Subject: Arm for our bench inspection stations

Hello,

We build bench-top inspection stations for machined parts and sell them through dealers. We need a six-axis collaborative robot arm that carries a camera between parts while an operator works beside it. We expect to build 500 a year.

It should reach 900 mm and carry 6 kg on top of the camera head. The head holds a 29 mm square camera, a 60 x 80 x 62 mm coaxial light and a dome light just under 200 mm across. It must come off in one piece and go back to the same place. With the head fitted, the arm may weigh 26 kg at most.

Without the head, the joints should turn 300° each way, the elbow 140°. Moves with the arm drawn in should reach 180°/s per joint. The arm must know its position at switch-on, be led by hand, and hold its load when power goes. ISO 10218-1 and ISO/TS 15066 apply, and IP54 against dust and coolant splash.

Our bench has four M8 threads on a 132 mm circle and two 8 mm dowels on a 136 mm circle. The tool face is ISO 9409-1-50-4-M6, with an M8 eight-pole socket near it. Our controller supplies 48 V, 500 W in all, with separate lines for motors, stop circuit and logic, plus CAN.

Dealers do the repairs. They should be able to change a joint with hand tools and keep few kinds of spare.

We are a machining and assembly firm with eight fitters for this line. Tooling may cost 90,000 euros in total, and an arm without camera and lights should cost us under 6,000 euros to make.

Regards,
Purchasing and product planning

**Design reasoning**

**What hangs on the shoulder**

The shoulder sets the size of everything, so I start there. I take 420 mm from shoulder to elbow and 395 mm from elbow to first wrist axis. The next wrist offset adds 101 mm, so the tool centre reaches 916 mm from the shoulder axis. At that distance the 6 kg payload alone asks 6 x 9.81 x 0.916 = 54 N m. With the head and the arm's own weight I estimate 137 N m at the shoulder, 63 at the elbow and 13 at the first wrist joint.

A direct drive loses at once: a motor that fits a 115 mm housing gives about 1.7 N m. A planetary reducer with 5 arc minutes of backlash would let the camera wander 1.3 mm at 916 mm. I choose strain wave gears, which have almost none and leave the middle open for cables.

The ratio follows from two sums. At 100:1 and 80% efficiency the motor gives 1.7 x 100 x 0.8 = 136 N m, just short. At 120:1 it gives 163, and the size 25 gear's average limit of 140 becomes the rating. At 120:1 a winding for 3600 rpm turns the joint at 180°/s. At 160:1 the same speed would need 4800 rpm.

**Six joints from two designs**

The elbow needs less than half of what the shoulder needs, so a medium joint would save mass there. It would also add a housing die, a cap mould, a board and a spare part. With 90,000 euros for tooling and dealers who want few spares, I use one large joint three times and one wrist joint three times. The wrist joint has a 0.5 N m motor and a size 17 gear at 100:1: 0.5 x 100 x 0.8 = 40 N m, rated 39.

A wrist whose three axes meet in one point would need different housings. Mine are offset by 101 mm each, which lets all three housings be the same.

Each output turns on one crossed roller bearing. At the large joint's 200 N m peak, a tilting moment of that size counts as 2 x 200 / 0.0742 = 5.4 kN on the 74.2 mm roller circle, against a rating of 24.3 kN. Eight M6 screws clamp output flange, hub and gear together. By friction they carry 8 x 15,000 N x 0.1 x 0.015 m = 180 N m. Two 4 mm dowels take the other 20.

The spring-applied brake sits on the motor shaft, where 2 N m becomes 240 at the large joint and 0.5 becomes 50 at the wrist. The stop circuit feeds the brake coils and gate drivers alone. Opening it closes the brakes, whatever the processors do. If a damaged harness joined the stop and logic lines, the logic line would hold the brakes open. So the buyer's controller needs a safety relay that reads the stop line on the arm's side of its contact, and cuts the logic line too if the opened line stays live.

**Wires through a joint that turns two full turns**

Cables outside the joints would wrap round them over 300° each way. So the arm's harness runs through a tube on each joint's axis, bore 14 mm in the large joints and 8 mm in the wrist. It twists between a grip in the output flange and a tie above the drive board. The two quads are 3.7 and 2.2 mm thick, 5.9 mm side by side, so they pass both.

The tube turns with the output and carries a second absolute encoder ring back beside the motor's. That gives the position at switch-on. The difference between the rings, with the motor current, also shows contact. Each joint has its own drive board under the cap, with a second processor that watches the first.

The housing must be open enough to reach that board, yet its neck rises to 122.5 mm above the output face. A level seam above the neck would bury the board, which lies at 116. I slope the seam by 15°: it clears the neck on one side and drops to about 94 on the other.

**Links that plug together**

Every link ends in a socket or a spigot, held by radial screws (ten M4 or six M3) and clocked by a pin, so a dealer can take out one joint. A stretched rubber ring hides the screws, and its lip closes the 0.5 mm gap.

Base, both housings, upper arm and forearm bend are A356-T6 gravity die castings, machined and painted. Pressure dies would spend the tooling money on a few pieces, and 500 to 1500 castings a year don't repay them. The upper arm and the bend are cast round sand cores; the bend's inside follows a quarter turn that no solid core could leave.

The upper arm has a 5 mm wall at its 87 mm waist. At 200 N m the bending stress there is 200,000 / 25,000 mm³ = 8 MPa, so casting and stiffness set the wall. The forearm is plain 76 x 3 mm 6061 tube, sawn to 269.5 mm and bonded over 24 mm at each end. Peak shear in the bond is about 200,000 / (π x 34.85² x 24) = 2.2 MPa if it spreads evenly. Fatigue, heat and coolant aren't in that sum, so bonded forearms must pass a test with all three before release.

The caps are moulded PC-ABS, with two moulds for six caps. Flanges, hubs, shafts and plates are turned, which suits the shop and needs little tooling. Gears, frameless motors, brakes, encoders, bearings and seals are bought.

**Tool end and camera**

The flange body carries the M8 socket, a hand-guiding button and a light ring, lit from the tool board through six windows. The tool flange has blind threads, so splash can't enter through them.

An adapter stays on the tool face. The camera rail sits on it with two dowels 46 mm apart and four M5 screws beside lens and camera, so the head comes off whole and returns to its place. The camera's and lights' leads run outside in a conduit. Taking them inside would mean a larger bore in every wrist joint.

**Building and repairing it**

With 3000 joints a year and eight fitters, each joint is built and run in on a bench as a unit. The motor goes in from the back, down a mandrel so that the magnets can't grab the iron. Gear and output bearing follow from the front, then brake, encoders and board. The arm is then stacked from the base up, and caps and head go on last. Brakes, bearings and seals can be changed; stator, rotor and cable tube are bonded for good.

**Check against the brief**

- Reach 900 mm: met, 916.
- 6 kg on top of the head: not shown; to be tested. I estimate 137 N m against 140, which weighed parts must confirm with the wrist turned outward, where the tool face stands 815 + √(101² + 95²) = 954 mm out. Above 140 the arm needs less mass or a larger gear, and a load centred further out must be lighter.
- Mass 26 kg: met by estimate, 22.1 kg with head; to be weighed.
- Travel: met at five joints of the bare arm, ±360° and elbow ±160°. Missed at the shoulder: its drive turns ±360°, but the arm meets the bench first. Before the casting dies are ordered, the buyer must say whether the arc above it is enough. Head and conduit narrow the travel further. There are no hard stops; software protects the harness. How long the harness lasts is open: a full turn each way over little more than 100 mm needs a life test.
- 180°/s drawn in: the windings allow it; to be tested under load. The full 140 N m at 180°/s would need 140 x 3.14 / 0.8 = 550 W, more than the 500 W supply, so the controller slows loaded moves.
- Holding without power: met, 240 N m against 137 and 50 against 13 by estimate.
- Position at switch-on: met by the absolute encoders, with the turn count kept in memory.
- Hand guiding, contact safety and IP54: provided for; to be tested.
- ISO 10218-1 and ISO/TS 15066: open. A risk assessment must settle whether software limits and a single-contact guide button are enough, and contact forces must be measured.
- Bench, tool face, socket and supply lines: met, with M8 on 132 mm, 8 mm dowels on 136, M6 on 50, an eight-pole M8 socket, three 48 V lines and CAN. The buyer must confirm the dowels' place, midway between bolts. Open: the brief names no safety relay in the controller that cuts the logic line, and the arm needs one.
- Head off in one piece: met; how well it repeats is to be tested.
- Joint change with hand tools: met by layout, with two joint sizes to stock. Harness lengths differ by position.
- Cost, tooling and fitters' hours: not costed. Two joint sizes, gravity dies and turned parts serve them. Quotes and timed builds must settle all three before tooling is ordered.

Some weak spots stay open. Only 1.1 mm of metal stands between the large flange's screw holes and dowel slots; the screws hold by friction, but at peak torque each dowel presses on it with 20 / (2 x 0.017) = 590 N, so its fatigue strength has to be calculated. The dowels pass round holes in the bought gear, so the nut ring's jig must follow the gear maker's positions. The round boards need a panel for the placing line. The drive electronics rest on calculation until a board is built. The supply cable lies on the bench within the head's reach and the harness twists in every joint, so a crush or a chafe could join the stop and logic lines. After a stop the brakes then close only when the relay has cut the logic line, and the arm sags until they do. The controller is the buyer's, who must say whether it has such a relay or add one. No arm is released before the relay is in place and this cut-off has been tried with the two lines joined.

design.py (build123d, millimetres) builds the pieces and their assembly, and ends with product, the parts list, where each made piece names the folder of its shop programs. Its other words: bodies: what moves as one, the first standing still; joins: how the copies of a body hold; joints: a tree, each at 0 in the pose drawn; couples: gears, screws, belts and cables; cables: drawn only; order: each copy with the way it comes from, and how far; show: about six seconds of the product at work; stands: false if it is held, hung or bolted down; mounted: what a wall, door or bench holds; part_of: the larger machine; yearly: how many are made in a year; spec: the ratings, loads, sizes and flows of such a product; drives: what moves each axis; tools: tool points with their payload. Part 1 of 3:

FILE: design.py
"""Six-axis collaborative arm, 6 kg, 900 mm reach, with a camera and light head on its flange.

A joint's pieces are built on the joint's axis: z = 0 is the housing's output face, +z runs to the cap, +x into the neck.
"""

import functools
import math
from types import SimpleNamespace as Sizes

from build123d import *


# ---- Links and pose
UPPER_ARM = 420  # J2 to J3
FOREARM = 395  # J3 to J4
POSE = (-19, -2, 70, 112, 25, 0)  # J1 to J6, from the arm standing straight up
JOINT_GAP = 0.5  # between a housing and the link that it turns against
FIT, SPIGOT_FIT = 0.02, 0.05  # off the radius of a pilot, and of a spigot or retainer
CLAMP_GAP = 0.3  # under a retainer, so that its screws clamp the output bearing's outer ring at any width
SHIM, NIP = 0.3, 0.04  # the inner ring's shim is peeled until flange and hub nip the ring by this
RING_GRIP, RING_LIP, RING_TOP = 0.5, 0.2, -1.5  # a seam ring is stretched onto its groove, and its lip bends on the piece across the gap
BOND = 0.025  # bond line of retaining compound
LEAD_IN = 0.5
SLOT_PLAY, SLOT_TRAVEL = 0.02, 0.6  # a dowel's room across its slot and along it
SEAM_TILT, TOP_TILT = 15, 5  # a cap's seam and top rise toward the neck
CAP_DRAFT, BOSS_DRAFT = 1, 0.6
CAP_STEP, CAP_BOSS, CAP_SINK = 0.8, 29, 2.6  # step behind the lip; screw seat to housing ear; screw seat under the top
CAP_WASHER = 0.5  # seals under a screw's head
GASKET, GASKET_SEAT = 2.5, 1.7  # closed-cell foam, free and squeezed
PAD = 1  # machined pads stand proud of the casting
BOARD, BRACKET, BRACKET_POST = 1.6, 1.5, 6

# ---- Harness: two twisted quads side by side, four cores of 0.5 mm2 for the motor rail and four thin ones for logic, stop and CAN
POWER, SIGNAL = 3.7, 2.2
QUADS = (POWER, SIGNAL / 2), (SIGNAL, -POWER / 2)  # diameter, and how far each lies off the pair's middle
PLUG, PLUG_Z, PEG, PEG_BACK, PEG_SIDE = 7, 4.15, 3, 4.65, 2.35  # Micro-Fit 3.0: a plug's reach and height, a socket's pegs
TIE_R, TIE_ANGLE, LOOP_X, LOOP_Y = 14, 190, -27.2, 17.5  # the twisting length ends at a tie, and a slack loop leads on to the plug
BOARD_HOLE_X, BOARD_HOLE = -3.7, 7.7  # passes a plug

# ---- Joints: J1 to J3 are LARGE, J4 to J6 are WRIST. Radii, and heights over the output face
LARGE = Sizes(
    name="Large", r=57.5, r_top=58.5, neck_z=65, neck_end=73.5, seam_z=110, top_z=133,
    band=10.5, groove=56, cap_round=9, cap_lip=4.7, cap_wall=2.5,
    ear_r=49, ear_angles=(48, 132, 228, 312), ear=4,
    socket=52, neck_bore=50, neck_m=4, neck_screws=10, neck_screw=12, pin=4, pin_length=10,
    chamber=54.5, sleeve=47.5, pocket_x=43, rear_z=90,
    retainer=55, retainer_t=6, retainer_pcr=50, retainer_m=4, retainer_screws=8, retainer_screw=10,
    seal_in=35, seal_out=39, seal_t=5,
    roller_in=30, roller_out=45, roller_t=13, roller_pcr=37.1, roller=4.9,  # crossed rollers 60 x 90 x 13
    hub_z=15, hub_lip=35.5, hub_lip_t=2, dish=30, dish_z=6, dish_floor=-4.5,
    cup_z=19, cup=31.75, boss=20, boss_bore=10, boss_t=5.3, boss_pcr=15, boss_m=6, boss_screws=8, boss_screw=25, nut_t=7,  # strain wave set 25
    dowel=4, dowel_r=17, dowel_length=20, nose=12.5, nose_seal=19,
    spline=42.5, spline_t=10, spline_pcr=37.5, spline_m=4, spline_screw=16, web_z=51, web_t=7, ratio=120,
    stator=42.5, stator_bore=31.5, stack_z=64.5, stack=16, coil=5, rim=2.2, rotor_bore=25.5, key=6,  # frameless motor 85 x 16
    ball_in=15, ball_out=21, ball_t=7, ball_boss=24.5, wave_in=17.5, wave_t=0.5, wave_h=2, keeper_screw=10,  # bearings 6806
    shaft_bore=9, journal=14, flats=26, ring_m=24, tube=8.5, tube_wall=1.5, steady=11.5, steady_t=4,  # the tube runs in a bearing 6703
    clip_t=1.5, clip_groove=13.3, clip_edge=2.4, clip_back=3.2, clip_lug=4.7, clip_wide=4, clip_gap=4.2, clip_hole=2,  # circlip DIN 471 28 x 1.5
    plate=51.5, plate_z=94, post_r=47, posts=5, post=22, pad=4,
    brake=36, brake_t=14, brake_pcr=32.5, brake_screw=25, brake_sink=0, ring=22, reader_hole=11,
    board=52, notch_x=40.5, notch_w=18, bracket_angle=108, phase_lead=2,
    tube_plug=-2, neck_plug=32, motor_plug=(31, -17.5), brake_plug=(33, 14), encoder_plug=(24, 27),  # mouths of the sockets
)
WRIST = Sizes(
    name="Wrist", r=40.5, r_top=41.3, neck_z=48, neck_end=52.5, seam_z=81, top_z=103,
    band=8.5, groove=39.2, cap_round=7, cap_lip=3.7, cap_wall=2.2,
    ear_r=34, ear_angles=(60, 180, 300), ear=3.2,
    socket=36, neck_bore=34.5, neck_m=3, neck_screws=6, neck_screw=8, pin=3, pin_length=8,
    chamber=38.1, sleeve=33.2, pocket_x=28, rear_z=63.5,
    retainer=39, retainer_t=4, retainer_pcr=35.6, retainer_m=2.5, retainer_screws=8, retainer_screw=8,
    seal_in=27, seal_out=30, seal_t=3,
    roller_in=25, roller_out=33, roller_t=8, roller_pcr=28.75, roller=3.2,  # crossed rollers 50 x 66 x 8
    hub_z=2.5, hub_lip=27.5, hub_lip_t=1.5, dish=30, dish_z=-2.5, dish_floor=-4.5,
    cup_z=6, cup=21.6, boss=13.6, boss_bore=5.5, boss_t=3.6, boss_pcr=9.5, boss_m=5, boss_screws=6, boss_screw=18, nut_t=6,  # strain wave set 17
    dowel=3, dowel_r=11, dowel_length=16, nose=6.5, nose_seal=13,
    spline=30, spline_t=6.5, spline_pcr=27, spline_m=3, spline_screw=12, web_z=34, web_t=6, ratio=100,
    stator=30, stator_bore=21.5, stack_z=45.5, stack=10, coil=4.5, rim=1.8, rotor_bore=16.5, key=4,  # frameless motor 60 x 10
    ball_in=8.5, ball_out=13, ball_t=5, ball_boss=15.8, wave_in=10.7, wave_t=0.3, wave_h=1.4, keeper_screw=8,  # bearings 6803
    shaft_bore=5.5, journal=7.5, flats=14, ring_m=14, tube=5, tube_wall=1, steady=7.5, steady_t=3,  # the tube runs in a bearing 6700
    clip_t=1, clip_groove=7.15, clip_edge=1.4, clip_back=2.2, clip_lug=3.6, clip_wide=3.4, clip_gap=3.3, clip_hole=1.7,  # circlip DIN 471 15 x 1
    plate=36.8, plate_z=66.5, post_r=33.5, posts=4, post=20, pad=3.2,
    brake=25.5, brake_t=12, brake_pcr=22, brake_screw=20, brake_sink=1.3, ring=14, reader_hole=6,
    board=37.2, notch_x=28, notch_w=16, bracket_angle=135, phase_lead=1.6,
    tube_plug=-10, neck_plug=17.5, motor_plug=(19, -15.7), brake_plug=(22, 13.6), encoder_plug=(10, 21),  # mouths of the sockets
)
SPLINE_SCREWS, BRAKE_SCREWS, FLANGE_THREAD, DOWEL_PAIR = 12, 3, 10, (0, 180)
KEEPER_T, KEEPER_GAP, BEARING_LIP, LIP_T = 2, 0.4, 1.5, 1.2  # a keeper clamps the rear motor bearing on a lip of the rear plate
SEAL_STOP, NOSE_SEAL_T, KEY = 0.8, 5, 3
TUBE_FIT, TUBE_PITCH, SHAFT_PITCH = 0.02, 0.5, 0.75
POST_STUD, RING_T, RING_STOP, READER_T = 10, 3, 0.8, 2
for j in LARGE, WRIST:
    j.roller_z = j.retainer_t + j.roller_t  # shoulder of the output bearing
    j.spline_z = j.web_z - j.spline_t
    j.wave_z = j.spline_z + 0.5  # wave generator
    j.clip_z = j.wave_z - j.clip_t - 0.1  # its circlip's groove
    j.nut_z = j.cup_z + j.boss_t + j.nut_t  # floor of the shaft seal's seat
    j.dowel_z = j.nut_z - j.dowel_length - 1
    j.lip_z = j.web_z + j.ball_t + j.wave_h  # the front motor bearing floats on its wave washer
    j.boss_z = j.lip_z + 1
    j.rotor_z, j.rotor_t = j.stack_z - 2, j.stack + 4
    j.back_z = j.plate_z - LIP_T - j.ball_t  # the rear one locates the shaft
    j.keeper_pcr = j.ball_out + 4.3
    j.under_z = j.back_z + KEEPER_GAP  # underside of the rear plate
    j.spigot_z = j.under_z - 1.5
    j.hub_top = j.plate_z + 4.3  # of the brake's hub
    j.ring_z = j.plate_z + j.brake_t + 0.5
    j.steady_z = j.ring_z - 0.7 - j.steady_t
    j.reader_z = j.ring_z + RING_T + 0.5
    j.board_z = j.plate_z + j.post
    j.post_angles = [(k + 0.5) * 360 / j.posts for k in range(j.posts)]

# ---- Base
BASE_H, FOOT_R, FOOT_H, FOOT_DRAFT = 92.5, 74.5, 24, 1.5
BASE_WAIST = (63, 50)  # radius and height halfway up the flare
BASE_TURN = 127  # the cable leaves at the rear left
BOLT_R, BOLT_SEAT, BOLT_ANGLES = 66, 22, (45, 135, 225, 315)  # four M8 on a circle of 132
FOOT_BOLT, BOLT_FACE = 30, 14  # length, and the spot face under the head
SCALLOP_BACK, SCALLOP_HALF, SCALLOP_FLARE = 58.4, 11, 40
GLAND_X, GLAND_Z, GLAND_FACE = 62, 38, 12
FOOT_BORE, FOOT_DOWEL, DOWEL_R, DOWEL_ANGLES, DOWEL_DEPTH = 52, 8, 68, (90, 270), 10
LID_R, LID_T, LID_SINK, LID_PCR, BASE_GASKET = 60.4, 1.5, 4, 57.3, (54.5, 51.5)
LID_HOLE = 3.6  # ISO 273 coarse, for screws that stand far apart
BASE_BOARD, BASE_POST, CLINCH, BASE_PLUG, TERMINAL_X = (52, 50), 8, 4.2, (22, 8), -21  # the supply cable's terminals stand on the lid
BASE_POSTS = [(x * (BASE_BOARD[0] / 2 - 4), y * (BASE_BOARD[1] / 2 - 4)) for x in (-1, 1) for y in (-1, 1)]
BASE_BOARD_Z = LID_SINK - LID_T + BASE_POST

# ---- Upper arm and forearm
WAIST_R, FLARE, ARM_LAND = 43.5, 95, 5  # each flare ends in a short round land beside the seam ring
ARM_WALL, ARM_MOUTH = 5, 45
BEND_X, BEND_Z, BEND_FULL = 65, 46, 0.55  # where the bend ends, and how full its curve is
TUBE_R, COLLAR = 38, 8
TUBE_WALL, TUBE_LAP, TUBE_BOND, BEND_WALL = 3, 24, 0.15, 5
ARM_LENGTH = UPPER_ARM - 2 * LARGE.neck_end
TUBE_LENGTH = FOREARM - BEND_X - COLLAR - WRIST.neck_end

# ---- Tool end: z runs from the mouth of the flange body to the tool face
LIGHT_Z, PLATE_Z, SPIGOT_Z, FACE_Z = 30.5, 35, 39.5, 46.5
LIGHT_BORE, BODY_BORE, FLANGE_PCR, FLANGE_PILOT, LAMPS = 38.5, 32.5, 35.5, 1.5, 6
LIGHT_BED = 0.1  # clear silicone round the light ring, which seals the windows and the flange's joint
ISO_SPIGOT, ISO_RECESS, ISO_DEPTH, ISO_PCR, ISO_DOWEL = 31.5, 15.75, 6, 25, 6  # ISO 9409-1-50-4-M6
ISO_THREAD, ISO_RUN_OUT, DOWEL_IN = 9.7, 1.5, 7  # blind, so that nothing gets in; run-out in pitches
PORT_Z, SOCKET_ANGLE, BUTTON_ANGLE = 18.5, 120, 240
PORT_R, PORT_FACE = 39.9, 13  # spot faces for their seals
PORTS = (SOCKET_ANGLE, 8), (BUTTON_ANGLE, 10)  # M8 x 1 and M10 x 1
TOOL_BOARD_R, TOOL_PLUG_R, TOOL_POST_R, TOOL_POST, TOOL_POST_ANGLES = 31, 17, 24, 3, (90, 210, 330)
TOOL_PLUG, TOOL_LOOP = 5, 24  # mouth of the harness's socket, and width of the slack loop before it
FLANGE_DOWEL, FLANGE_DOWEL_L, FLANGE_DOWEL_IN, FLANGE_DOWEL_ANGLE = 3, 8, 2.5, 15
FLANGE_BACK = PLATE_Z - FLANGE_PILOT
TOOL_BOARD_Z = FLANGE_BACK - TOOL_POST - BOARD

# ---- Camera head: in the tool's frame, x up along the optical axis
RAIL_W, RAIL_T, RAIL_LOW, RAIL_TOP = 60, 10, -40, 92
ADAPTER_T, ADAPTER_LOW, ADAPTER_TOP, ADAPTER_SPIGOT, ADAPTER_SINK = 10, -32, 70, 4, 6.2  # stays on the flange when the head comes off
RAIL_SIDE, RAIL_DOWEL, RAIL_DOWEL_L, RAIL_SLOT_ANGLE = 23, 4, 16, 90
RAIL_HOLES, RAIL_DOWELS, STAY_HOLES = ([(x, y) for x in xs for y in (-RAIL_SIDE, RAIL_SIDE)] for xs in ((30, 62), (46,), (82,)))  # clear of light and lens
RAIL_FRONT = ADAPTER_T + RAIL_T
STAY_T, STAY_LOW, STAY_TOP = 3, 74, 162  # the conduit's bracket
CLAMP_X, CLAMP_Y, CLAMP_L, CLAMP_H, CLAMP_SCREW = 150, 12, 20, 19, 9  # and its end clamp
SHELF_W, SHELF_L, SHELF_T, OPTIC_Z = 98, 105, 10, 55  # the optical axis lies OPTIC_Z before the tool face
SHELF_BACK = OPTIC_Z + 1
CAMERA, CAMERA_L, CAMERA_X, LENS_R = 29, 42, 48, 16
CAMERA_HOLES = [(x, y) for x in (8, 30) for y in (-10, 10)]
COAX_W, COAX_D, COAX_H, COAX_SCREW = 80, 60, 62, 30
DOME_R, DOME_TOP_R, DOME_SHOULDER, DOME_H, DOME_WALL = 97, 56, 34, 104, 2.5
DOME_BAND_Z, DOME_BAND, DOME_BAND_RISE, DOME_LIP = 41, 21, 9, 16  # lamp band and lip, which rise over the arches
DOME_ARCH, DOME_ARCH_RISE, DOME_SCREW, VIEW_R = 72, 32, 38, 20
DOME_RIVET_Z, DOME_RIVET_ANGLES = 76, (55, 125, 235, 305)
RAIL_SCREW, CAMERA_SINK = 20, 5.2
CONDUIT, STRAP_W, STRAP_T = 22, 14, 4
ARM_STRAPS, FOREARM_STRAPS = (92, 186), (70, 205)  # along each tube

# ---- Screws: pitch, clearance hole, cap head, counterbore, hexagon socket
METRIC = {2.5: (0.45, 2.9, 4.5, 5, 2), 3: (0.5, 3.4, 5.5, 6.2, 2.5), 4: (0.7, 4.5, 7, 7.5, 3), 5: (0.8, 5.5, 8.5, 9.5, 4), 6: (1, 6.6, 10, 11, 5), 8: (1.25, 9, 13, 15, 6)}
SUNK_HEAD, SUNK_UNDER = 2.24, 0.2  # ISO 10642 head in diameters; how far it lies under a round face

UP = (Align.CENTER, Align.CENTER, Align.MIN)
DOWN = (Align.CENTER, Align.CENTER, Align.MAX)
CUT = Mode.SUBTRACT


def sin(degrees):
    return math.sin(math.radians(degrees))


def cos(degrees):
    return math.cos(math.radians(degrees))


def tan(degrees):
    return math.tan(math.radians(degrees))


def polar(r, angles, z=0):
    return [(r * cos(a), r * sin(a), z) for a in angles]


def spaced(count):
    """Even angles that straddle the x axis."""
    return [(k + 0.5) * 360 / count for k in range(count)]


def eased(*corners):
    """A half section from its corners (r, z); a third number chamfers that corner."""
    points = []
    for k, (r, z, *chamfered) in enumerate(corners):
        for other in (corners[k - 1], corners[(k + 1) % len(corners)]) if chamfered else ():
            share = chamfered[0] / math.dist((r, z), other[:2])
            points.append((r + (other[0] - r) * share, z + (other[1] - z) * share))
        if not chamfered:
            points.append((r, z))
    return points


def half_section(points):
    return Face(Wire.make_polygon([(r, 0, z) for r, z in points]))


def annulus(inner, outer, z, height, chamfer=None):
    ease = (chamfer,) if chamfer else ()
    return eased((inner, z, *ease), (outer, z, *ease), (outer, z + height, *ease), (inner, z + height, *ease))


def hexagon(across, z=0):
    return Face(Wire.make_polygon(polar(across / 2 / cos(30), spaced(6), z)))


def slant(z, angle):
    return Plane((0, 0, z), x_dir=(cos(angle), 0, sin(angle)), z_dir=(-sin(angle), 0, cos(angle)))


def radial(r, angle, z):
    """A place on a round face, with z pointing outward."""
    return Rot(0, 0, angle) * Pos(r, 0, z) * Rot(0, 90, 0)


def drilled_depth(m, depth, run_out=3):
    return depth + run_out * METRIC[m][0]


def tapped(m, depth, run_out=3):
    """A blind thread down from each current location, with the tap drill's run-out."""
    Cylinder(m / 2, depth, align=DOWN, mode=CUT)
    Cylinder((m - METRIC[m][0]) / 2, drilled_depth(m, depth, run_out), align=DOWN, mode=CUT)


def bored(d, depth):
    Cylinder(d / 2, depth, align=DOWN, mode=CUT)


def slotted(d, depth, angle=0):
    """A slot down from each current location: its flanks hold a dowel of diameter d, and its length takes up the scatter of the dowel's place."""
    with BuildSketch(mode=Mode.PRIVATE) as slot:
        SlotCenterToCenter(SLOT_TRAVEL, d + SLOT_PLAY, rotation=angle)
    add(Solid.extrude(slot.sketch.face(), (0, 0, -depth)), mode=CUT)


def countersunk(m, depth, under=0.0, over=0.1):
    """A clearance hole for ISO 10642, its head `under` below each current location; the cone runs on `over` above it."""
    top, hole = SUNK_HEAD * m / 2 + under + over, METRIC[m][1] / 2
    section = half_section([(0, over), (top, over), (hole, hole - top + over), (hole, -depth), (0, -depth)])
    add(Solid.revolve(section, 360, Axis.Z), mode=CUT)


def thread(m, start, end, male=False, pitch=None):
    return {"male": male, "d": m, "pitch": pitch or METRIC[m][0], "from": list(start), "to": list(end)}


# ---- Sockets and spigots: each link plugs into the next and is clocked by a pin and held by radial screws under a seam ring
def neck(j):
    """The mouth of a housing's neck, z outward."""
    return Pos(j.neck_end, 0, j.neck_z) * Rot(0, 90, 0)


def rim_places(j, mouth, r):
    return [mouth * radial(r, a, -j.band / 2) for a in spaced(j.neck_screws)]


def pin_place(j, mouth, r):
    return mouth * radial(r, 0, -j.band / 2)


def pin_root(j):
    """Where a spigot's pin ends inside; its other end lies just under the seam ring."""
    return j.groove - 0.6 - j.pin_length


def slot_depth(j):
    return (j.band + j.pin) / 2 + 0.3


def cut_socket(j, mouth):
    revolve(mouth * half_section([(0, 1), (0, -j.band), (j.socket, -j.band), (j.socket, -LEAD_IN), (j.socket + LEAD_IN, 0), (j.socket + LEAD_IN, 1)]), Axis(mouth), mode=CUT)
    with Locations(rim_places(j, mouth, j.groove)):
        countersunk(j.neck_m, j.groove - j.socket + 1, SUNK_UNDER, 1)
    with Locations(mouth * Pos(j.groove, 0, -slot_depth(j))):  # takes the spigot's pin
        Box(2 * (j.groove - j.socket + 1), j.pin + FIT, slot_depth(j) + 1, align=UP, mode=CUT)


def tap_spigot(j, mouth, bore):
    with Locations(rim_places(j, mouth, j.socket)):
        bored(j.neck_m, j.socket - bore + 0.5)
    with Locations(pin_place(j, mouth, j.socket)):
        bored(j.pin, j.socket - bore + 0.5)


def seam_ring_section(j):
    """As moulded, before it is stretched. The lip leans outward, so that it bends lightly, and closes the gap over screws and spigot."""
    inner, outer, edge, tip, thick = j.groove - RING_GRIP, j.r + 0.1, j.r - 0.7, JOINT_GAP + RING_LIP, 0.9
    return eased((inner, -j.band), (outer, -j.band, 0.3), (outer, RING_TOP), (j.groove + thick, RING_TOP), (edge + thick, tip), (edge, tip), (j.groove, RING_TOP), (inner, RING_TOP))


def make_seam_ring(j):
    with BuildPart() as ring:
        revolve(half_section(seam_ring_section(j)), Axis.Z)
    return ring.part


# ---- Housing
def barrel_r(j, z):
    return j.r + (j.r_top - j.r) * z / j.seam_z


def neck_blend(j):
    """The neck, flowing into the barrel: tight above and below, wide on the flanks."""
    root, around, along = j.neck_end - j.band, 40, 9
    rows = [[] for _ in range(along + 1)]
    for k in range(around):
        s, c = sin(k * 360 / around), cos(k * 360 / around)
        y, z = j.r * s, j.neck_z + j.r * c
        crease = math.sqrt(barrel_r(j, z) ** 2 - y**2)
        reach = 2.5 + 0.42 * j.r * s**2 * (1 - 0.55 * s**4)
        turn, foot_z = math.atan2(y, crease) + reach * s / j.r, z + reach * c
        foot_r = barrel_r(j, foot_z) - 0.15
        curve = Edge.make_bezier((root, y, z), (crease + 0.3 * (root - crease), y, z), (crease, y, z), (foot_r * math.cos(turn), foot_r * math.sin(turn), foot_z))
        for i in range(along):
            rows[i].append(curve.position_at(i / (along - 1)))
        rows[along].append(Vector(-5, 5 * s, j.neck_z + 5 * c))
    wires = [Wire([Edge.make_spline(row, periodic=True, parameters=list(range(around + 1)))]) for row in rows]
    skin, back = Shell.make_loft(wires[:-1]), Shell.make_loft(wires[-2:], ruled=True)
    return Solid(Shell([*skin.faces(), *back.faces(), Face(wires[0]), Face(wires[-1])])).fix()


def housing_skin(j, groove, stock=0.0):
    """The outside of the tee, with stock on its three ends."""
    with BuildPart() as skin:
        with Locations((0, 0, -stock)):
            Cone(barrel_r(j, -stock), barrel_r(j, j.top_z), j.top_z + stock, align=UP, rotation=(0, 0, 180))
        add(neck_blend(j))
        with Locations(neck(j) * Pos(0, 0, -j.band)):
            Cylinder(groove, j.band + stock, align=UP)
        split(bisect_by=slant(j.seam_z + stock, SEAM_TILT), keep=Keep.BOTTOM)
    return skin.part


def cap_seats(j):
    """Where the heads of the cap's screws bear."""
    return [(x, y, j.top_z + x * tan(TOP_TILT) - CAP_SINK) for x, y, _ in polar(j.ear_r, j.ear_angles)]


def housing_room(j, stock=0.0):
    """The cored room under the cap and in the neck, round the ears and pads."""
    floor = j.rear_z - PAD
    with BuildPart() as room:
        with Locations(neck(j) * Pos(0, 0, j.pocket_x - j.neck_end)):
            Cylinder(j.neck_bore, j.neck_end - j.pocket_x + 1, align=UP)
        fillet(room.faces().sort_by(Axis.X)[0].edges(), 2)
        wide = j.retainer_pcr + j.retainer_m + 0.5
        revolve(half_section([(0, 0), (wide, 0), (wide, j.roller_z + 3), (j.sleeve, j.roller_z + 12), (j.sleeve, floor), (0, floor)]), Axis.Z, mode=CUT)
        with BuildPart():
            with Locations((0, 0, floor)):
                chamber = Cylinder(j.chamber, j.top_z - floor + 10, align=UP, rotation=(0, 0, 180))
            fillet(chamber.faces().sort_by(Axis.Z)[0].edges(), PAD)
        for angle, (x, y, seat) in zip(j.ear_angles, cap_seats(j)):
            with Locations((x, y, floor)):
                Cylinder(j.ear, seat - CAP_BOSS - floor + stock, align=UP, mode=CUT)
                Box(8, 2 * j.ear - 1, seat - CAP_BOSS - PAD - floor, align=(Align.MIN, Align.CENTER, Align.MIN), rotation=(0, 0, angle), mode=CUT)
        with Locations(polar(j.post_r, j.post_angles, floor)):
            Cylinder(j.pad, PAD + stock, align=UP, mode=CUT)
    return room.part


def housing_bores(j):
    """Seats of retainer, output bearing, circular spline, front motor bearing and stator, from the output face up."""
    gear, relief, seat, web_top = j.spline + 0.2, j.stator - j.rim + 1, j.stator + BOND, j.web_z + j.web_t
    face, lip, floor = j.retainer_t + CLAMP_GAP, j.ball_out - BEARING_LIP, j.rear_z - PAD
    return [(0, -1), (j.retainer, -1), (j.retainer, face), (j.roller_out + LEAD_IN, face), (j.roller_out, face + LEAD_IN),
            (j.roller_out, j.roller_z), (gear, j.roller_z), (gear, j.web_z - 3), (j.spline, j.web_z - 3), (j.spline, j.web_z),
            (j.ball_out + 0.3, j.web_z), (j.ball_out, j.web_z + 0.3), (j.ball_out, j.lip_z), (lip, j.lip_z), (lip, j.boss_z), (j.ball_boss, j.boss_z), (j.ball_boss, web_top),
            (relief, web_top), (relief, j.stack_z), (seat, j.stack_z), (seat, floor - LEAD_IN), (seat + LEAD_IN, floor), (seat + LEAD_IN, j.rear_z + 1), (0, j.rear_z + 1)]


def key_place(j):
    """The pin that turns the stator's leads to the cable notch goes in from the neck."""
    return radial(j.sleeve, 0, j.stack_z + j.stack - KEY)


def make_housing(j):
    with BuildPart() as housing:
        add(housing_skin(j, j.groove))
        add(housing_room(j), mode=CUT)
        revolve(half_section(housing_bores(j)), Axis.Z, mode=CUT)
        cut_socket(j, neck(j))
        with Locations([Pos(p) * Rot(180, 0, 0) for p in polar(j.retainer_pcr, spaced(j.retainer_screws), j.retainer_t + CLAMP_GAP)]):
            tapped(j.retainer_m, j.retainer_screw)
        with Locations(polar(j.spline_pcr, spaced(SPLINE_SCREWS), j.web_z + j.web_t)):
            bored(j.spline_m, j.web_t)
        with Locations(polar(j.post_r, j.post_angles, j.rear_z), [(x, y, z - CAP_BOSS) for x, y, z in cap_seats(j)]):
            tapped(3, 7.5)
        with Locations(key_place(j)):
            bored(KEY, j.key)
    return housing.part


# ---- Cap
def cap_dome(j, inset, below=10):
    """The cap's outer body less `inset`, carried on below the seam."""
    low, r = j.seam_z - j.r_top * tan(SEAM_TILT) - below, j.r_top - 0.3 - inset
    high = j.top_z + 10
    with BuildPart() as dome:
        with Locations((0, 0, low)):
            Cone(r + (j.seam_z - low) * tan(CAP_DRAFT), r - (high - j.seam_z) * tan(CAP_DRAFT), high - low, align=UP)
        split(bisect_by=slant(j.top_z - inset, TOP_TILT), keep=Keep.BOTTOM)
        fillet(dome.faces().sort_by(Axis.Z)[-1].edges(), j.cap_round - inset)
    return dome.part


def cap_seam(j):
    return slant(j.seam_z + GASKET_SEAT / cos(SEAM_TILT), SEAM_TILT)


def cap_outside(j):
    """Dome and lip, with the recesses of the screw heads."""
    reach, r = j.r_top * tan(SEAM_TILT) + 2 * j.cap_lip, j.r_top - 0.3 + CAP_STEP
    with BuildPart() as outside:
        with Locations((0, 0, j.seam_z)):
            Cone(r + reach * tan(CAP_DRAFT), r - reach * tan(CAP_DRAFT), 2 * reach)
        split(bisect_by=cap_seam(j).offset(j.cap_lip), keep=Keep.BOTTOM)
        add(cap_dome(j, 0))
        split(bisect_by=cap_seam(j), keep=Keep.TOP)
        with Locations(cap_seats(j)):
            Cone(3.1, 3.3, 6, align=UP, mode=CUT)
    return outside.part


def cap_room(j):
    """The inside of the cap round its bosses, with their holes."""
    with BuildPart() as room:
        add(cap_dome(j, j.cap_wall, below=20))
        for angle, (x, y, seat) in zip(j.ear_angles, cap_seats(j)):
            with Locations((x, y, seat - CAP_BOSS)):
                Cone(3.1, 3.1 + CAP_BOSS * tan(BOSS_DRAFT), CAP_BOSS, align=UP, mode=CUT)
            with Locations(Pos(x, y, seat - j.cap_wall) * Rot(0, 0, angle)):
                Cone(4.9, 5.1, 7, align=UP, mode=CUT)
                Box(10, 7.4, 7, align=(Align.MIN, Align.CENTER, Align.MIN), mode=CUT)
            rib = seat - (j.seam_z + x * tan(SEAM_TILT) + GASKET_SEAT + 4)  # ties the boss to the wall
            with Locations(Pos(x, y, seat - rib) * Rot(0, 0, angle)):
                Box(12, 0.6 * j.cap_wall, rib, align=(Align.MIN, Align.CENTER, Align.MIN), mode=CUT)
        with Locations(cap_seats(j)):
            Cone(1.6 + CAP_BOSS * tan(BOSS_DRAFT), 1.6, CAP_BOSS, align=DOWN)
    return room.part


def make_cap(j):
    with BuildPart() as cap:
        add(cap_outside(j))
        with Locations(cap_seats(j)):
            Cylinder(3.6, CAP_BOSS + 1, align=DOWN)
        add(cap_room(j), mode=CUT)
    return cap.part


def gasket_radii(j):
    return j.r_top - 0.3, j.chamber - 0.2


def make_gasket(j):
    outer, inner = gasket_radii(j)
    with BuildPart() as gasket:
        with BuildSketch():
            Ellipse(outer / cos(SEAM_TILT), outer)
            Ellipse(inner / cos(SEAM_TILT), inner, mode=CUT)
        extrude(amount=GASKET)
    return gasket.part


# ---- Output side
def output_flange_section(j):
    top, low, spigot, shoulder = -JOINT_GAP, -JOINT_GAP - j.band, j.socket - SPIGOT_FIT, j.retainer_t + NIP / 2
    boss = j.hub_z > j.retainer_t  # the pilot enters the bearing, or takes the hub that passes through it
    pilot = [(j.roller_in - FIT, shoulder), (j.roller_in - FIT, j.hub_z, LEAD_IN)] if boss else [(j.roller_in, shoulder, 0.3), (j.roller_in, j.hub_z)]
    return eased((j.dish, low), (spigot, low, LEAD_IN), (spigot, top, 0.3), (j.seal_in, top), (j.seal_in, shoulder, LEAD_IN), *pilot,
                 (j.tube, j.hub_z, LEAD_IN), (j.tube, j.dish_z + 1.5), (j.tube - j.tube_wall, j.dish_z + 1.5), (j.tube - j.tube_wall, j.dish_z, 0.3),
                 (j.boss + 1, j.dish_z), (j.dish, j.dish_floor))


def dowel_spots(j, z):
    """Two dowels clock flange, hub, flexspline and nut ring, and back up the screws. Flange and hub are centred by their pilots, and take the dowels in radial slots."""
    return polar(j.dowel_r, DOWEL_PAIR, z)


def make_output_flange(j):
    with BuildPart() as flange:
        revolve(half_section(output_flange_section(j)), Axis.Z)
        with Locations(polar(j.boss_pcr, spaced(j.boss_screws), j.hub_z)):
            bored(METRIC[j.boss_m][1], j.hub_z - j.dish_z)
        with Locations(dowel_spots(j, j.hub_z)):
            slotted(j.dowel, j.hub_z - j.dish_z)
        if j is LARGE:
            with Locations(rim_places(j, Pos(0, 0, -JOINT_GAP), j.socket)):
                tapped(j.neck_m, FLANGE_THREAD)
            with Locations(pin_place(j, Pos(0, 0, -JOINT_GAP), j.socket)):
                bored(j.pin, j.socket - pin_root(j))
        else:
            tap_spigot(j, Pos(0, 0, -JOINT_GAP), j.dish)
    return flange.part


def clamp_hub_section(j):
    top, pilot, bore, shoulder = j.roller_z + SHIM + j.hub_lip_t, j.roller_in - FIT, j.tube + 0.5, j.roller_z + SHIM - NIP / 2
    nested = top > j.cup_z + 3  # the cup lies inside the bearing
    room = [(j.cup + 1.2, top, 0.3), (j.cup + 1.2, j.cup_z + 1.2), (j.boss + FIT, j.cup_z + 1.2, 0.3)] if nested else [(j.boss + FIT, top, LEAD_IN)]
    return eased((bore, j.hub_z, LEAD_IN), (pilot, j.hub_z, LEAD_IN), (pilot, shoulder), (j.hub_lip, shoulder), (j.hub_lip, top, 0.3), *room, (j.boss + FIT, j.cup_z), (bore, j.cup_z))


def make_clamp_hub(j):
    with BuildPart() as hub:
        revolve(half_section(clamp_hub_section(j)), Axis.Z)
        with Locations(polar(j.boss_pcr, spaced(j.boss_screws), j.cup_z)):
            bored(METRIC[j.boss_m][1], j.cup_z - j.hub_z)
        with Locations(dowel_spots(j, j.cup_z)):
            slotted(j.dowel, j.cup_z - j.hub_z)
    return hub.part


def make_shim(j):
    with BuildPart() as shim:
        revolve(half_section(annulus(j.roller_in, j.hub_lip, 0, SHIM)), Axis.Z)
    return shim.part


def nut_ring_section(j):
    """Lies in the cup on the flexspline's boss, takes the output screws, and holds the motor shaft's seal in its collar."""
    low, outer, top = j.cup_z + j.boss_t, j.boss + 1, j.nut_z + NOSE_SEAL_T + 0.3
    return eased((j.tube + 0.5, low, 0.3), (outer, low, 1), (outer, top), (j.nose_seal, top, LEAD_IN), (j.nose_seal, j.nut_z), (j.tube + 0.5, j.nut_z, 0.3))


def make_nut_ring(j):
    with BuildPart() as ring:
        revolve(half_section(nut_ring_section(j)), Axis.Z)
        with Locations(polar(j.boss_pcr, spaced(j.boss_screws), j.nut_z)):
            bored(j.boss_m, j.nut_t)
        with Locations(dowel_spots(j, j.nut_z)):
            bored(j.dowel, j.nut_t)
    return ring.part


def retainer_section(j):
    outer, stop, ledge = j.retainer - SPIGOT_FIT, j.retainer_t - SEAL_STOP, j.seal_out - SEAL_STOP
    return eased((j.seal_out, 0, 0.3), (outer, 0, 0.3), (outer, j.retainer_t, 0.3), (ledge, j.retainer_t), (ledge, stop), (j.seal_out, stop))


def retainer_sink(j):
    return j.retainer_m + 0.1


def make_retainer(j):
    with BuildPart() as retainer:
        revolve(half_section(retainer_section(j)), Axis.Z)
        with Locations([Pos(p) * Rot(180, 0, 0) for p in polar(j.retainer_pcr, spaced(j.retainer_screws))]):
            bored(METRIC[j.retainer_m][1], j.retainer_t)
            bored(METRIC[j.retainer_m][3], retainer_sink(j))
    return retainer.part


def make_lip_seal(shaft, bore, high):  # its lip looks along +z, into the grease
    lip, rim = shaft - 0.3, bore + 0.15
    with BuildPart() as seal:
        revolve(half_section([(shaft + 0.6, 0), (rim, 0), (rim, high), (bore - 0.9, high), (bore - 0.9, 1),
                              (shaft + 1.3, 1), (shaft + 1, high - 0.4), (lip, high - 0.6), (lip, high - 1)]), Axis.Z)
    return seal.part


def make_roller_outer_ring(j):
    r, vee, mid = j.roller_pcr + 0.25, 0.707 * j.roller, j.roller_t / 2
    with BuildPart() as ring:
        revolve(half_section([(r, 0), (j.roller_out, 0), (j.roller_out, j.roller_t), (r, j.roller_t), (r, mid + vee), (r + vee, mid), (r, mid - vee)]), Axis.Z)
        chamfer(ring.edges().filter_by(GeomType.CIRCLE).group_by(SortBy.RADIUS)[-1], 0.05 * j.roller_t)
    return ring.part


def make_roller_inner_ring(j):  # the crossed rollers are one ridge on this ring
    r, vee, mid = j.roller_pcr - 0.25, 0.707 * j.roller, j.roller_t / 2
    with BuildPart() as ring:
        revolve(half_section([(j.roller_in, 0), (r, 0), (r, mid - vee), (j.roller_pcr, mid - vee), (j.roller_pcr + vee, mid), (j.roller_pcr, mid + vee), (r, mid + vee), (r, j.roller_t), (j.roller_in, j.roller_t)]), Axis.Z)
        chamfer(ring.edges().filter_by(GeomType.CIRCLE).group_by(SortBy.RADIUS)[0], 0.05 * j.roller_t)
    return ring.part


def tube_end(j):
    return j.ring_z + RING_T - RING_STOP


def cable_tube_section(j, stock=0.0):
    return annulus(j.tube - j.tube_wall, j.tube - TUBE_FIT + stock, j.dish_z + 1.5, tube_end(j) - j.dish_z - 1.5, 0.2)


def make_cable_tube(j):
    with BuildPart() as tube:
        revolve(half_section(cable_tube_section(j)), Axis.Z)
    return tube.part


def bush_section(j, bore, head):
    """Tight in the cable tube, where it holds by two barbs."""
    seat = j.tube - j.tube_wall + 0.04
    barbs = [corner for z in (-2, -3.5) for corner in ((seat, z), (seat + 0.2, z), (seat, z - 1))]
    return [(bore, head), (j.tube - 0.1, head), (j.tube - 0.1, 0), (seat, 0), *barbs, (seat, -4.7), (seat - 0.3, -5), (bore, -5)]


def make_cable_bush(j):  # keeps the harness off the tube's end
    with BuildPart() as bush:
        revolve(half_section(bush_section(j, j.tube - j.tube_wall - 0.7, 0.5)), Axis.Z)
    return bush.part


def make_cable_grip(j):  # a split plug that squeezes the harness in the output flange, where its twisting length begins
    with BuildPart() as grip:
        revolve(half_section(bush_section(j, 0, 1.5)), Axis.Z)
        for d, side in QUADS:
            with Locations((0, -side, 0)):
                Cylinder(d / 2 + 0.05, 12, mode=CUT)
        Box(0.2, j.tube + 1, 12, align=(Align.CENTER, Align.MIN, Align.CENTER), mode=CUT)
    return grip.part


# ---- Strain wave gears: 240 teeth in 242, and 200 in 202 in the wrist, drawn as smooth faces
def double_d(j, z, play):
    """The two flats that drive wave generator and brake hub."""
    with BuildSketch(Plane.XY.offset(z), mode=Mode.PRIVATE) as bore:
        Circle(j.journal + play)
        Rectangle(3 * j.journal, j.flats + 2 * play, mode=Mode.INTERSECT)
    return bore.sketch


def make_circular_spline(j):
    with BuildPart() as ring:
        revolve(half_section(annulus(j.cup + 0.06, j.spline, j.spline_z, j.spline_t, 0.4)), Axis.Z)
        with Locations(polar(j.spline_pcr, spaced(SPLINE_SCREWS), j.web_z)):
            bored(j.spline_m + 0.5, j.spline_t)
    return ring.part


def make_flexspline(j):
    wall, floor, top = j.cup / 45, j.cup_z + 0.6 * j.boss_t, j.web_z - 0.7
    with BuildPart() as cup:
        revolve(half_section(eased((j.boss_bore, j.cup_z), (j.boss, j.cup_z, 0.3), (j.boss, floor), (j.cup - 0.5, floor, 1.8), (j.cup - 0.5, j.spline_z - 1), (j.cup - 0.1, j.spline_z), (j.cup - 0.1, top),
                                   (j.cup - 0.5 - wall, top), (j.cup - 0.5 - wall, floor + wall, 1.5), (j.boss, floor + wall), (j.boss, j.cup_z + j.boss_t), (j.boss_bore, j.cup_z + j.boss_t))), Axis.Z)
        with Locations(polar(j.boss_pcr, spaced(j.boss_screws), j.cup_z + j.boss_t)):
            bored(METRIC[j.boss_m][1], j.boss_t)
        with Locations(dowel_spots(j, j.cup_z + j.boss_t)):
            bored(j.dowel, j.boss_t)
    return cup.part


def make_wave_generator(j):  # an oval cam in a thin ball bearing, its few tenths of ovality left round
    low, high, race, ball = j.wave_z, j.web_z - 1, 0.82 * j.cup, 0.14 * j.cup
    with BuildPart() as cam:
        with Locations((0, 0, low)):
            Cylinder(j.cup - 0.6 - j.cup / 45, high - low, align=UP)
            Cylinder(j.ball_in + 1.3, j.web_z - low, align=UP)  # the hub bears on the motor bearing's inner ring
        revolve(half_section(annulus(race - 0.4 * ball, race + 0.4 * ball, low, 0.6 * (high - low))), Axis.Z, mode=CUT)
        with Locations(polar(race, spaced(23), (low + high) / 2)):
            Sphere(ball / 2)
        extrude(double_d(j, low, BOND), j.web_z - low, mode=CUT)
    return cam.part


def make_circlip(j):  # DIN 471, sprung into its groove
    across, reach = (j.clip_gap + j.clip_wide) / 2, j.clip_groove + j.clip_lug
    eye = math.sqrt((reach - j.clip_hole) ** 2 - across**2)
    with BuildPart() as ring:
        with BuildSketch() as flat:
            with Locations((0, 0.2 * j.clip_back)):
                Circle(j.clip_groove + 0.8 * j.clip_back)
            with Locations((-across, -0.6 * j.clip_groove), (across, -0.6 * j.clip_groove)):
                Rectangle(j.clip_wide, reach, align=(Align.CENTER, Align.MAX))
            Circle(reach, mode=Mode.INTERSECT)
            Circle(j.clip_groove, mode=CUT)
            Rectangle(j.clip_gap, 2 * reach, align=(Align.CENTER, Align.MAX), mode=CUT)
            fillet(flat.vertices(), 0.15 * j.clip_back)
            with Locations((-across, -eye), (across, -eye)):
                Circle(j.clip_hole / 2, mode=CUT)
        extrude(amount=j.clip_t)
    return ring.part


def keeper_outline(j):
    with BuildSketch(mode=Mode.PRIVATE) as outline:
        Circle(j.keeper_pcr + 3.5)
        Circle(j.ball_out - BEARING_LIP, mode=CUT)
    return outline.sketch


def keeper_holes(j, z):
    return polar(j.keeper_pcr, [a + 60 for a in brake_angles()], z)


def make_bearing_keeper(j):  # takes the wave generator's pull
    with BuildPart() as keeper:
        extrude(keeper_outline(j), KEEPER_T)
        with Locations(keeper_holes(j, KEEPER_T)):
            bored(3, KEEPER_T)
    return keeper.part


# ---- Motor
def make_stator(j):
    with BuildPart() as stack:
        revolve(half_section(annulus(j.stator_bore, j.stator, j.stack_z, j.stack, 0.3)), Axis.Z)
        with Locations((0, 0, j.stack_z)), PolarLocations(j.stator_bore, 18):
            Box(2.4, 1.2, j.stack, align=UP, mode=CUT)  # slot mouths
        with Locations((j.stator, 0, j.stack_z)):
            Box(2.4, KEY + 0.2, j.stack, align=UP, mode=CUT)  # keyway
    return stack.part


def make_windings(j):  # with a thermistor potted in
    inner, outer = j.stator_bore + 1.3, j.stator - j.rim
    with BuildPart() as coils:
        for z, way in ((j.stack_z, -1), (j.stack_z + j.stack, 1)):
            revolve(half_section(eased((inner, z), (outer, z), (outer, z + way * j.coil, 1.4), (inner, z + way * j.coil, 1.4))), Axis.Z)
            with Locations((0, 0, z + way * j.coil)), PolarLocations((inner + outer) / 2, 18):
                Box(outer - inner + 2, 1, 1.5 * j.coil, mode=CUT)  # between the coils
    return coils.part


def make_rotor(j):
    outer = j.stator_bore - 0.6
    with BuildPart() as rotor:
        revolve(half_section(annulus(j.rotor_bore, outer, j.rotor_z, j.rotor_t)), Axis.Z)
        with Locations((0, 0, j.rotor_z)), PolarLocations(outer, 20):
            Box(outer - j.rotor_bore, 0.5, j.rotor_t, align=UP, mode=CUT)  # between the magnets
    return rotor.part


def shaft_flats(j):
    """From and to of the front and the rear journal."""
    return (j.clip_z - j.clip_edge, j.web_z + 0.3), (j.back_z + j.ball_t - 0.3, j.hub_top - 2 * SHAFT_PITCH)


def shaft_ends(j):
    """The nose, on which the seal runs, and the end of the encoder ring's thread."""
    return j.nut_z + 0.5, j.steady_z - 1.3


def motor_shaft_section(j, stock=0.0):
    ((front, front_stop), (rear_stop, rear)), (tip, end) = shaft_flats(j), shaft_ends(j)
    seat, shoulder, hub = j.ball_in + 0.005 + stock, j.ball_in + 1.3, j.rotor_bore - BOND  # bearing seats k5
    nose, collar, hub_top = j.nose + stock, j.rotor_z - 0.8, j.rotor_z + j.rotor_t
    return eased((j.shaft_bore, tip), (nose, tip, LEAD_IN), (nose, front), (j.journal, front, 0.2), (j.journal, front_stop), (seat, front_stop, 0.3),
                 (seat, j.web_z + j.ball_t), (shoulder, j.web_z + j.ball_t), (shoulder, collar), (hub + 1.3, collar, 0.3), (hub + 1.3, j.rotor_z), (hub, j.rotor_z),
                 (hub, hub_top, LEAD_IN), (shoulder, hub_top), (shoulder, j.back_z), (seat, j.back_z), (seat, rear_stop, 0.3), (j.journal, rear_stop), (j.journal, rear - LEAD_IN),
                 (j.ring_m / 2, rear), (j.ring_m / 2, end, LEAD_IN), (j.shaft_bore, end, 0.3))


def make_motor_shaft(j):
    with BuildPart() as shaft:
        revolve(half_section(motor_shaft_section(j)), Axis.Z)
        revolve(half_section(annulus(j.clip_groove, j.journal + 1, j.clip_z, j.wave_z - j.clip_z)), Axis.Z, mode=CUT)
        for low, high in shaft_flats(j):
            with Locations([(0, side * (j.flats / 2 + 2), low) for side in (1, -1)]):
                Box(2 * j.journal, 4, high - low, align=UP, mode=CUT)
    return shaft.part


def ball_row(bore, outside, width, r, play=0.0):
    """Where the balls of a bearing, drawn as one ring, reach from radius r into the inner raceway."""
    ball, middle = 0.29 * (outside - bore), (bore + outside) / 2
    low, wide = middle - ball - play, 0.8 * ball + play
    return [(r, width / 2 + wide), (low, width / 2 + wide / 3), (low, width / 2 - wide / 3), (r, width / 2 - wide)]


def make_ball_inner_ring(bore, outside, width):
    land = bore + (outside - bore) / 3
    with BuildPart() as ring:
        revolve(half_section(annulus(bore, land, 0, width, 0.05 * width)), Axis.Z)
        revolve(half_section(ball_row(bore, outside, width, land + 0.15, 0.02)), Axis.Z, mode=CUT)
    return ring.part


def make_ball_outer_ring(bore, outside, width):  # its balls and seals are one with it
    shield, race = bore + (outside - bore) / 3 + 0.15, outside - (outside - bore) / 3
    with BuildPart() as ring:
        revolve(half_section(eased((shield, 0.3), (race, 0.3), (race, 0), (outside, 0, 0.05 * width), (outside, width, 0.05 * width), (race, width), (race, width - 0.3), (shield, width - 0.3),
                                   *ball_row(bore, outside, width, shield))), Axis.Z)
    return ring.part


def make_wave_washer(j):  # at its working height
    swing = (j.wave_h - j.wave_t) / 2
    rims = [Edge.make_spline([(r * cos(a), r * sin(a), swing + swing * cos(3 * a)) for a in range(0, 360, 10)], periodic=True) for r in (j.wave_in, j.ball_out - 0.2)]
    with BuildPart() as washer:
        extrude(Face.make_surface_from_curves(*rims), amount=j.wave_t, dir=(0, 0, 1))
    return washer.part

def rear_plate_section(j):
    """Its spigot is a collar that reaches past the windings into the stator's seat in the housing."""
    floor, lip, spigot = j.plate_z - LIP_T, j.ball_out - BEARING_LIP, j.stator + BOND - FIT
    return eased((j.ball_out, j.under_z, 0.3), (spigot - 2.7, j.under_z), (spigot - 1.2, j.spigot_z), (spigot, j.spigot_z, 0.3), (spigot, j.rear_z), (j.plate, j.rear_z, 0.3),
                 (j.plate, j.plate_z, 0.3), (lip, j.plate_z, 0.3), (lip, floor), (j.ball_out, floor))


def rim_notches(j, start):
    """Angle, radius of the floor and width of the notches that pass the ears and the cables."""
    return [(a, j.ear_r - j.ear - 0.7, 2 * j.ear + 1.4) for a in j.ear_angles] + [(0, start, j.notch_w)]


NOTCH_CORNER = 3.5


def notch_outlines(j, start):
    with BuildSketch(mode=Mode.PRIVATE) as notches:
        for angle, floor, width in rim_notches(j, start):
            with Locations(Rot(0, 0, angle) * Pos(floor + 15, 0)):
                RectangleRounded(30, width, NOTCH_CORNER)
    return notches.sketch


def plate_notch(j):
    return j.brake + 0.5


def make_rear_plate(j):
    with BuildPart() as plate:
        revolve(half_section(rear_plate_section(j)), Axis.Z)
        extrude(notch_outlines(j, plate_notch(j)), j.plate_z, mode=CUT)
        with Locations(polar(j.post_r, j.post_angles, j.plate_z)):
            bored(METRIC[3][1], j.plate_z - j.rear_z)
        with Locations(polar(j.brake_pcr, brake_angles(), j.plate_z)):
            bored(3, j.plate_z - j.under_z)
        with Locations(keeper_holes(j, j.plate_z)):
            countersunk(3, j.plate_z - j.under_z, SUNK_UNDER)
    return plate.part


# ---- Brake and encoders. The brake is drawn released, its armature against the magnet
def brake_angles():
    return [a + 30 for a in spaced(BRAKE_SCREWS)]


def brake_seats(j):
    """The screws' heads lie in the reader's feet, clear of the soldered leads above them."""
    return polar(j.brake_pcr, brake_angles(), j.reader_z - j.brake_sink)


def make_brake_body(j):  # counter plate, sleeves and magnet with its coil and springs
    bore, z = j.journal + 3.3, j.plate_z
    with BuildPart() as body:
        revolve(half_section(annulus(bore, j.brake, z, 1.5)), Axis.Z)
        revolve(half_section(annulus(bore, j.brake, z + 6, j.brake_t - 6, 0.3)), Axis.Z)
        revolve(half_section(annulus(bore + 2.5, j.brake_pcr - 4, z + 6, 0.4)), Axis.Z, mode=CUT)  # face of the potted coil
        with Locations(polar(j.brake_pcr, brake_angles(), z + j.brake_t)):
            Cylinder(2.5, j.brake_t, align=DOWN)
            bored(3.2, j.brake_t)
    return body.part


def make_brake_armature(j):
    with BuildPart() as armature:
        revolve(half_section(annulus(j.journal + 3.3, j.brake - 0.3, j.plate_z + 4.2, 1.8)), Axis.Z)
        with Locations(polar(j.brake_pcr, brake_angles(), j.plate_z + 6)):
            bored(5.2, 2)
    return armature.part


def brake_spline(j, z, play):
    """Eight teeth, on which the disc slides."""
    with BuildSketch(Plane.XY.offset(z), mode=Mode.PRIVATE) as teeth:
        Circle(j.journal + 2.8 + play)
        with PolarLocations(j.journal + 2.8, 8):
            Rectangle(2.6 - 2 * play, 0.4 * j.journal - 2 * play, mode=CUT)
    return teeth.sketch


def make_brake_hub(j):  # the motor's encoder ring clamps it on the rear bearing
    low = j.back_z + j.ball_t
    with BuildPart() as hub:
        with Locations((0, 0, low)):
            Cylinder(j.ball_in + 1.3, j.plate_z + 1 - low, align=UP)
        extrude(brake_spline(j, j.plate_z + 1, 0), j.hub_top - j.plate_z - 1)
        extrude(double_d(j, low, BOND), j.hub_top - low, mode=CUT)
    return hub.part


def make_brake_disc(j):  # floats on its hub, so that the armature pinches it on the counter plate and both linings grip
    low, thick = j.plate_z + 1.6, 2.5
    with BuildPart() as disc:
        with Locations((0, 0, low)):
            Cylinder(j.brake_pcr - 3.2, thick, align=UP)
        extrude(brake_spline(j, low, 0.04), thick, mode=CUT)
    return disc.part


def make_motor_ring(j):  # screws onto the shaft, and carries the cable tube's bearing
    hub, top, recess, ledge, seat = j.journal + 2.3, j.ring_z + RING_T, j.ring_z + 0.8, j.steady - 0.8, j.steady - 0.006  # seat N6
    with BuildPart() as ring:
        revolve(half_section(eased((j.ring_m / 2, j.hub_top), (hub, j.hub_top), (hub, j.ring_z), (j.ring, j.ring_z), (j.ring, top), (j.journal + 1.6, top), (j.journal + 1.6, recess),
                                   (seat, recess, 0.3), (seat, j.steady_z), (ledge, j.steady_z), (ledge, j.steady_z - 1), (j.ring_m / 2, j.steady_z - 1))), Axis.Z)
    return ring.part


def make_output_ring(j):  # screws onto the cable tube until its lip meets the tube's end
    low, track, top, hub, bore = j.ring_z - 0.2, j.ring_z + 1.2, j.ring_z + RING_T, j.tube + 1.2, j.tube - j.tube_wall
    with BuildPart() as ring:
        revolve(half_section([(j.tube, low), (hub, low), (hub, track), (j.journal + 1.1, track), (j.journal + 1.1, top), (bore, top), (bore, tube_end(j)), (j.tube, tube_end(j))]), Axis.Z)
        with Locations(polar(hub + 0.2, DOWEL_PAIR, top)):
            bored(1.2, 1.2)  # for a pin spanner
    return ring.part


def make_encoder_reader(j):  # a ring board with both read chips, on three feet
    foot = j.plate_z + j.brake_t
    with BuildPart() as reader:
        revolve(half_section(annulus(j.reader_hole, j.ring + 3, j.reader_z, READER_T)), Axis.Z)
        with Locations((0, 0, j.reader_z)), Locations([Rot(0, 0, a) for a in brake_angles()]), Locations((j.ring + 1, 0, 0)):
            Box(j.brake_pcr - j.ring - 1, 5, READER_T, align=(Align.MIN, Align.CENTER, Align.MIN))
        with Locations(polar(j.brake_pcr, brake_angles(), foot)):
            Cylinder(3.4, j.reader_z + READER_T - foot, align=UP)
            Cylinder(1.6, 20, align=UP, mode=CUT)
        with Locations(brake_seats(j)):
            Cylinder(2.9, 5, align=UP, mode=CUT)
    return reader.part


# ---- Drive board and cable bracket
def board_outline(j):
    with BuildSketch(mode=Mode.PRIVATE) as outline:
        Circle(j.board)
        with Locations((BOARD_HOLE_X, 0)):
            Circle(BOARD_HOLE, mode=CUT)
        add(notch_outlines(j, j.notch_x), mode=CUT)
    return outline.sketch


def socket_pegs(x, y, facing=1):
    return [(x - facing * PEG_BACK, y + side, BOARD) for side in (-PEG_SIDE, PEG_SIDE)]


def make_drive_board(j):
    with BuildPart() as board:
        extrude(board_outline(j), BOARD)
        with Locations(polar(j.post_r, j.post_angles, BOARD)):
            bored(3.2, BOARD)
        pegs = [*socket_pegs(j.neck_plug, 0), *socket_pegs(j.tube_plug, LOOP_Y, -1), *[(j.motor_plug[0] - PEG_BACK, j.motor_plug[1], BOARD)] * (j is WRIST)]
        with Locations(pegs):
            bored(PEG, BOARD)
    return board.part


def bracket_posts(j, z=0):
    return polar(j.post_r, (j.bracket_angle, -j.bracket_angle), z)


TIE_PLACE = Rot(0, 0, TIE_ANGLE) * Pos(TIE_R, 0)


def bracket_outline(j):
    """A bridge over the harness, with a tongue that has two slots for the tie."""
    x, half, _ = bracket_posts(j)[0]
    with BuildSketch(mode=Mode.PRIVATE) as outline:
        with Locations((x, 0)):
            SlotCenterToCenter(2 * half, 7.4, rotation=90)
        with Locations(TIE_PLACE * Pos(-4.2, 0)):
            RectangleRounded(-x - TIE_R + 8.4, 13, 2, align=(Align.MIN, Align.CENTER))
        with Locations(bracket_posts(j)):
            Circle(METRIC[3][1] / 2, mode=CUT)
        with Locations(TIE_PLACE), GridLocations(0, POWER + SIGNAL + 1.4, 1, 2):
            SlotOverall(4.4, 2, mode=CUT)
    return outline.sketch


def make_cable_bracket(j):
    with BuildPart() as bracket:
        extrude(bracket_outline(j), BRACKET)
    return bracket.part


def make_cable_tie():  # draws the harness up against the bracket, from the board's face
    low, high, wide = PLUG_Z - POWER / 2 - 0.1, BRACKET_POST + BRACKET, POWER + SIGNAL + 0.3
    with BuildPart() as tie:
        with BuildSketch(Plane.YZ), Locations((0, (low + high) / 2)):
            RectangleRounded(wide + 2, high - low + 2, 1.4)
            RectangleRounded(wide, high - low, 0.4, mode=CUT)
        extrude(amount=1.25, both=True)
        with Locations((0, wide / 2 + 0.5, BRACKET_POST)):
            Box(4.7, 3.6, 4.5, align=(Align.CENTER, Align.MIN, Align.MAX))
    return tie.part


# ---- Base
BASE_MOUTH = Pos(0, 0, BASE_H)


def scallop(z, grow=0.0):
    """The bay round a foot bolt, as a section at height z."""
    back, run = SCALLOP_BACK - grow, 25
    wide = SCALLOP_HALF + grow + run * tan(SCALLOP_FLARE)
    bay = Face(Wire.make_polygon([(back, -SCALLOP_HALF - grow, z), (back + run, -wide, z), (back + run, wide, z), (back, SCALLOP_HALF + grow, z)]))
    return bay.fillet_2d(8, bay.vertices().group_by(Axis.X)[0])


def base_skin(groove, stock=0.0):
    shoulder, foot_top = BASE_H - LARGE.band, FOOT_R - FOOT_H * tan(FOOT_DRAFT)
    with BuildPart() as skin:
        with BuildSketch(Plane.XZ):
            with BuildLine():
                Polyline((LARGE.r, shoulder), (groove + stock / 5, shoulder), (groove, BASE_H + stock), (0, BASE_H + stock), (0, -stock), (FOOT_R + stock * tan(FOOT_DRAFT), -stock), (foot_top, FOOT_H))
                ThreePointArc((foot_top, FOOT_H), BASE_WAIST, (LARGE.r, shoulder))
            make_face()
        revolve(axis=Axis.Z)
        for angle in BOLT_ANGLES:
            rows = [(BOLT_SEAT + 1, -2.5), (BOLT_SEAT + 1.45, -1.45), (BOLT_SEAT + 2.5, -1), (shoulder + 2, 0.7)]  # eased into the floor
            loft([Rot(0, 0, angle) * scallop(*row) for row in rows], ruled=True, mode=CUT)
    return skin.part


def base_bore():
    """The cored inside, from the table up to the socket's floor."""
    return [(FOOT_BORE, 0), (LARGE.neck_bore, BASE_H - LARGE.band)]


def make_base():
    with BuildPart() as base:
        add(base_skin(LARGE.groove))
        revolve(half_section([(0, 0), *base_bore(), (0, BASE_H - LARGE.band)]), Axis.Z, mode=CUT)
        Cylinder(LID_R + 0.3, LID_SINK, align=UP, mode=CUT)
        Cylinder(BASE_GASKET[0] + 0.2, LID_SINK + GASKET_SEAT, align=UP, mode=CUT)
        cut_socket(LARGE, BASE_MOUTH)
        with Locations(polar(BOLT_R, BOLT_ANGLES, BOLT_SEAT)):
            bored(METRIC[8][1], BOLT_SEAT)
            Cylinder(BOLT_FACE / 2, BASE_H, align=UP, mode=CUT)
        with Locations(polar(DOWEL_R, DOWEL_ANGLES)):  # dowels to the table
            Cylinder(FOOT_DOWEL / 2, DOWEL_DEPTH, align=UP, mode=CUT)
        with Locations([Pos(p) * Rot(180, 0, 0) for p in polar(LID_PCR, lid_angles(), LID_SINK)]):
            tapped(3, 6)
        with Locations(radial(GLAND_X, 0, GLAND_Z)):
            Cylinder(GLAND_FACE, 20, align=UP, mode=CUT)
            bored(16, 14)  # M16 x 1.5
    return base.part


def lid_angles():
    return [a + 22.5 for a in BOLT_ANGLES]


def lid_outline():
    with BuildSketch(mode=Mode.PRIVATE) as outline:
        Circle(LID_R)
        with Locations(polar(LID_PCR, lid_angles())):
            Circle(LID_HOLE / 2, mode=CUT)
        with Locations(BASE_POSTS):
            Circle(CLINCH / 2, mode=CUT)
    return outline.sketch


def make_base_lid():
    with BuildPart() as lid:
        extrude(lid_outline(), LID_T)
    return lid.part


def base_board_outline():
    with BuildSketch(mode=Mode.PRIVATE) as outline:
        RectangleRounded(*BASE_BOARD, 4)
    return outline.sketch


def make_base_board():
    with BuildPart() as board:
        extrude(base_board_outline(), BOARD)
        with Locations([(x, y, BOARD) for x, y in BASE_POSTS]):
            bored(3.2, BOARD)
        with Locations(socket_pegs(*BASE_PLUG)):
            bored(PEG, BOARD)
    return board.part


def make_base_gasket():
    with BuildPart() as gasket:
        revolve(half_section(annulus(*sorted(BASE_GASKET), 0, GASKET)), Axis.Z)
    return gasket.part


# ---- Upper arm: z runs from the mouth of the shoulder's neck to that of the elbow's
ARM_MOUTHS = Pos(0, 0, 0), Pos(0, 0, ARM_LENGTH) * Rot(180, 0, 0)


def waisted(waist, end, end_z, past):
    """A round body that flares from its waist to the radius `end` at end_z from each mouth, and runs on `past` them."""
    with BuildSketch(Plane.XZ, mode=Mode.PRIVATE) as section:
        with BuildLine():
            Polyline((waist, FLARE), (waist, ARM_LENGTH / 2), (0, ARM_LENGTH / 2), (0, -past), (end, -past), (end, end_z))
            TangentArc((waist, FLARE), (end, end_z), tangent=(0, -1))
        make_face()
        mirror(about=Plane.XZ.offset(-ARM_LENGTH / 2))
    return Solid.revolve(section.sketch.face(), 360, Axis.Z)


def upper_arm_skin(past=-JOINT_GAP):
    return waisted(WAIST_R, LARGE.r, ARM_LAND, past)


def upper_arm_room(past=1.0):
    return waisted(WAIST_R - ARM_WALL, ARM_MOUTH, 32, LARGE.band + past)


def arm_spigot_section():
    spigot = LARGE.socket - SPIGOT_FIT
    return eased((0, -LARGE.band), (spigot, -LARGE.band, LEAD_IN), (spigot, JOINT_GAP), (0, JOINT_GAP))


def make_upper_arm():
    with BuildPart() as arm:
        add(upper_arm_skin())
        for mouth in ARM_MOUTHS:
            revolve(mouth * half_section(arm_spigot_section()), Axis.Z)
        add(upper_arm_room(), mode=CUT)
        for mouth in ARM_MOUTHS:
            tap_spigot(LARGE, mouth, ARM_MOUTH)
    return arm.part


# ---- Forearm: z runs along J3 from the floor of the bend's socket, x along the tube
BEND_MOUTH = Pos(0, 0, -LARGE.band) * Rot(180, 0, 0)
BEND_END = Pos(BEND_X, 0, BEND_Z) * Rot(0, 90, 0)
LAP_R = TUBE_R - TUBE_WALL - TUBE_BOND
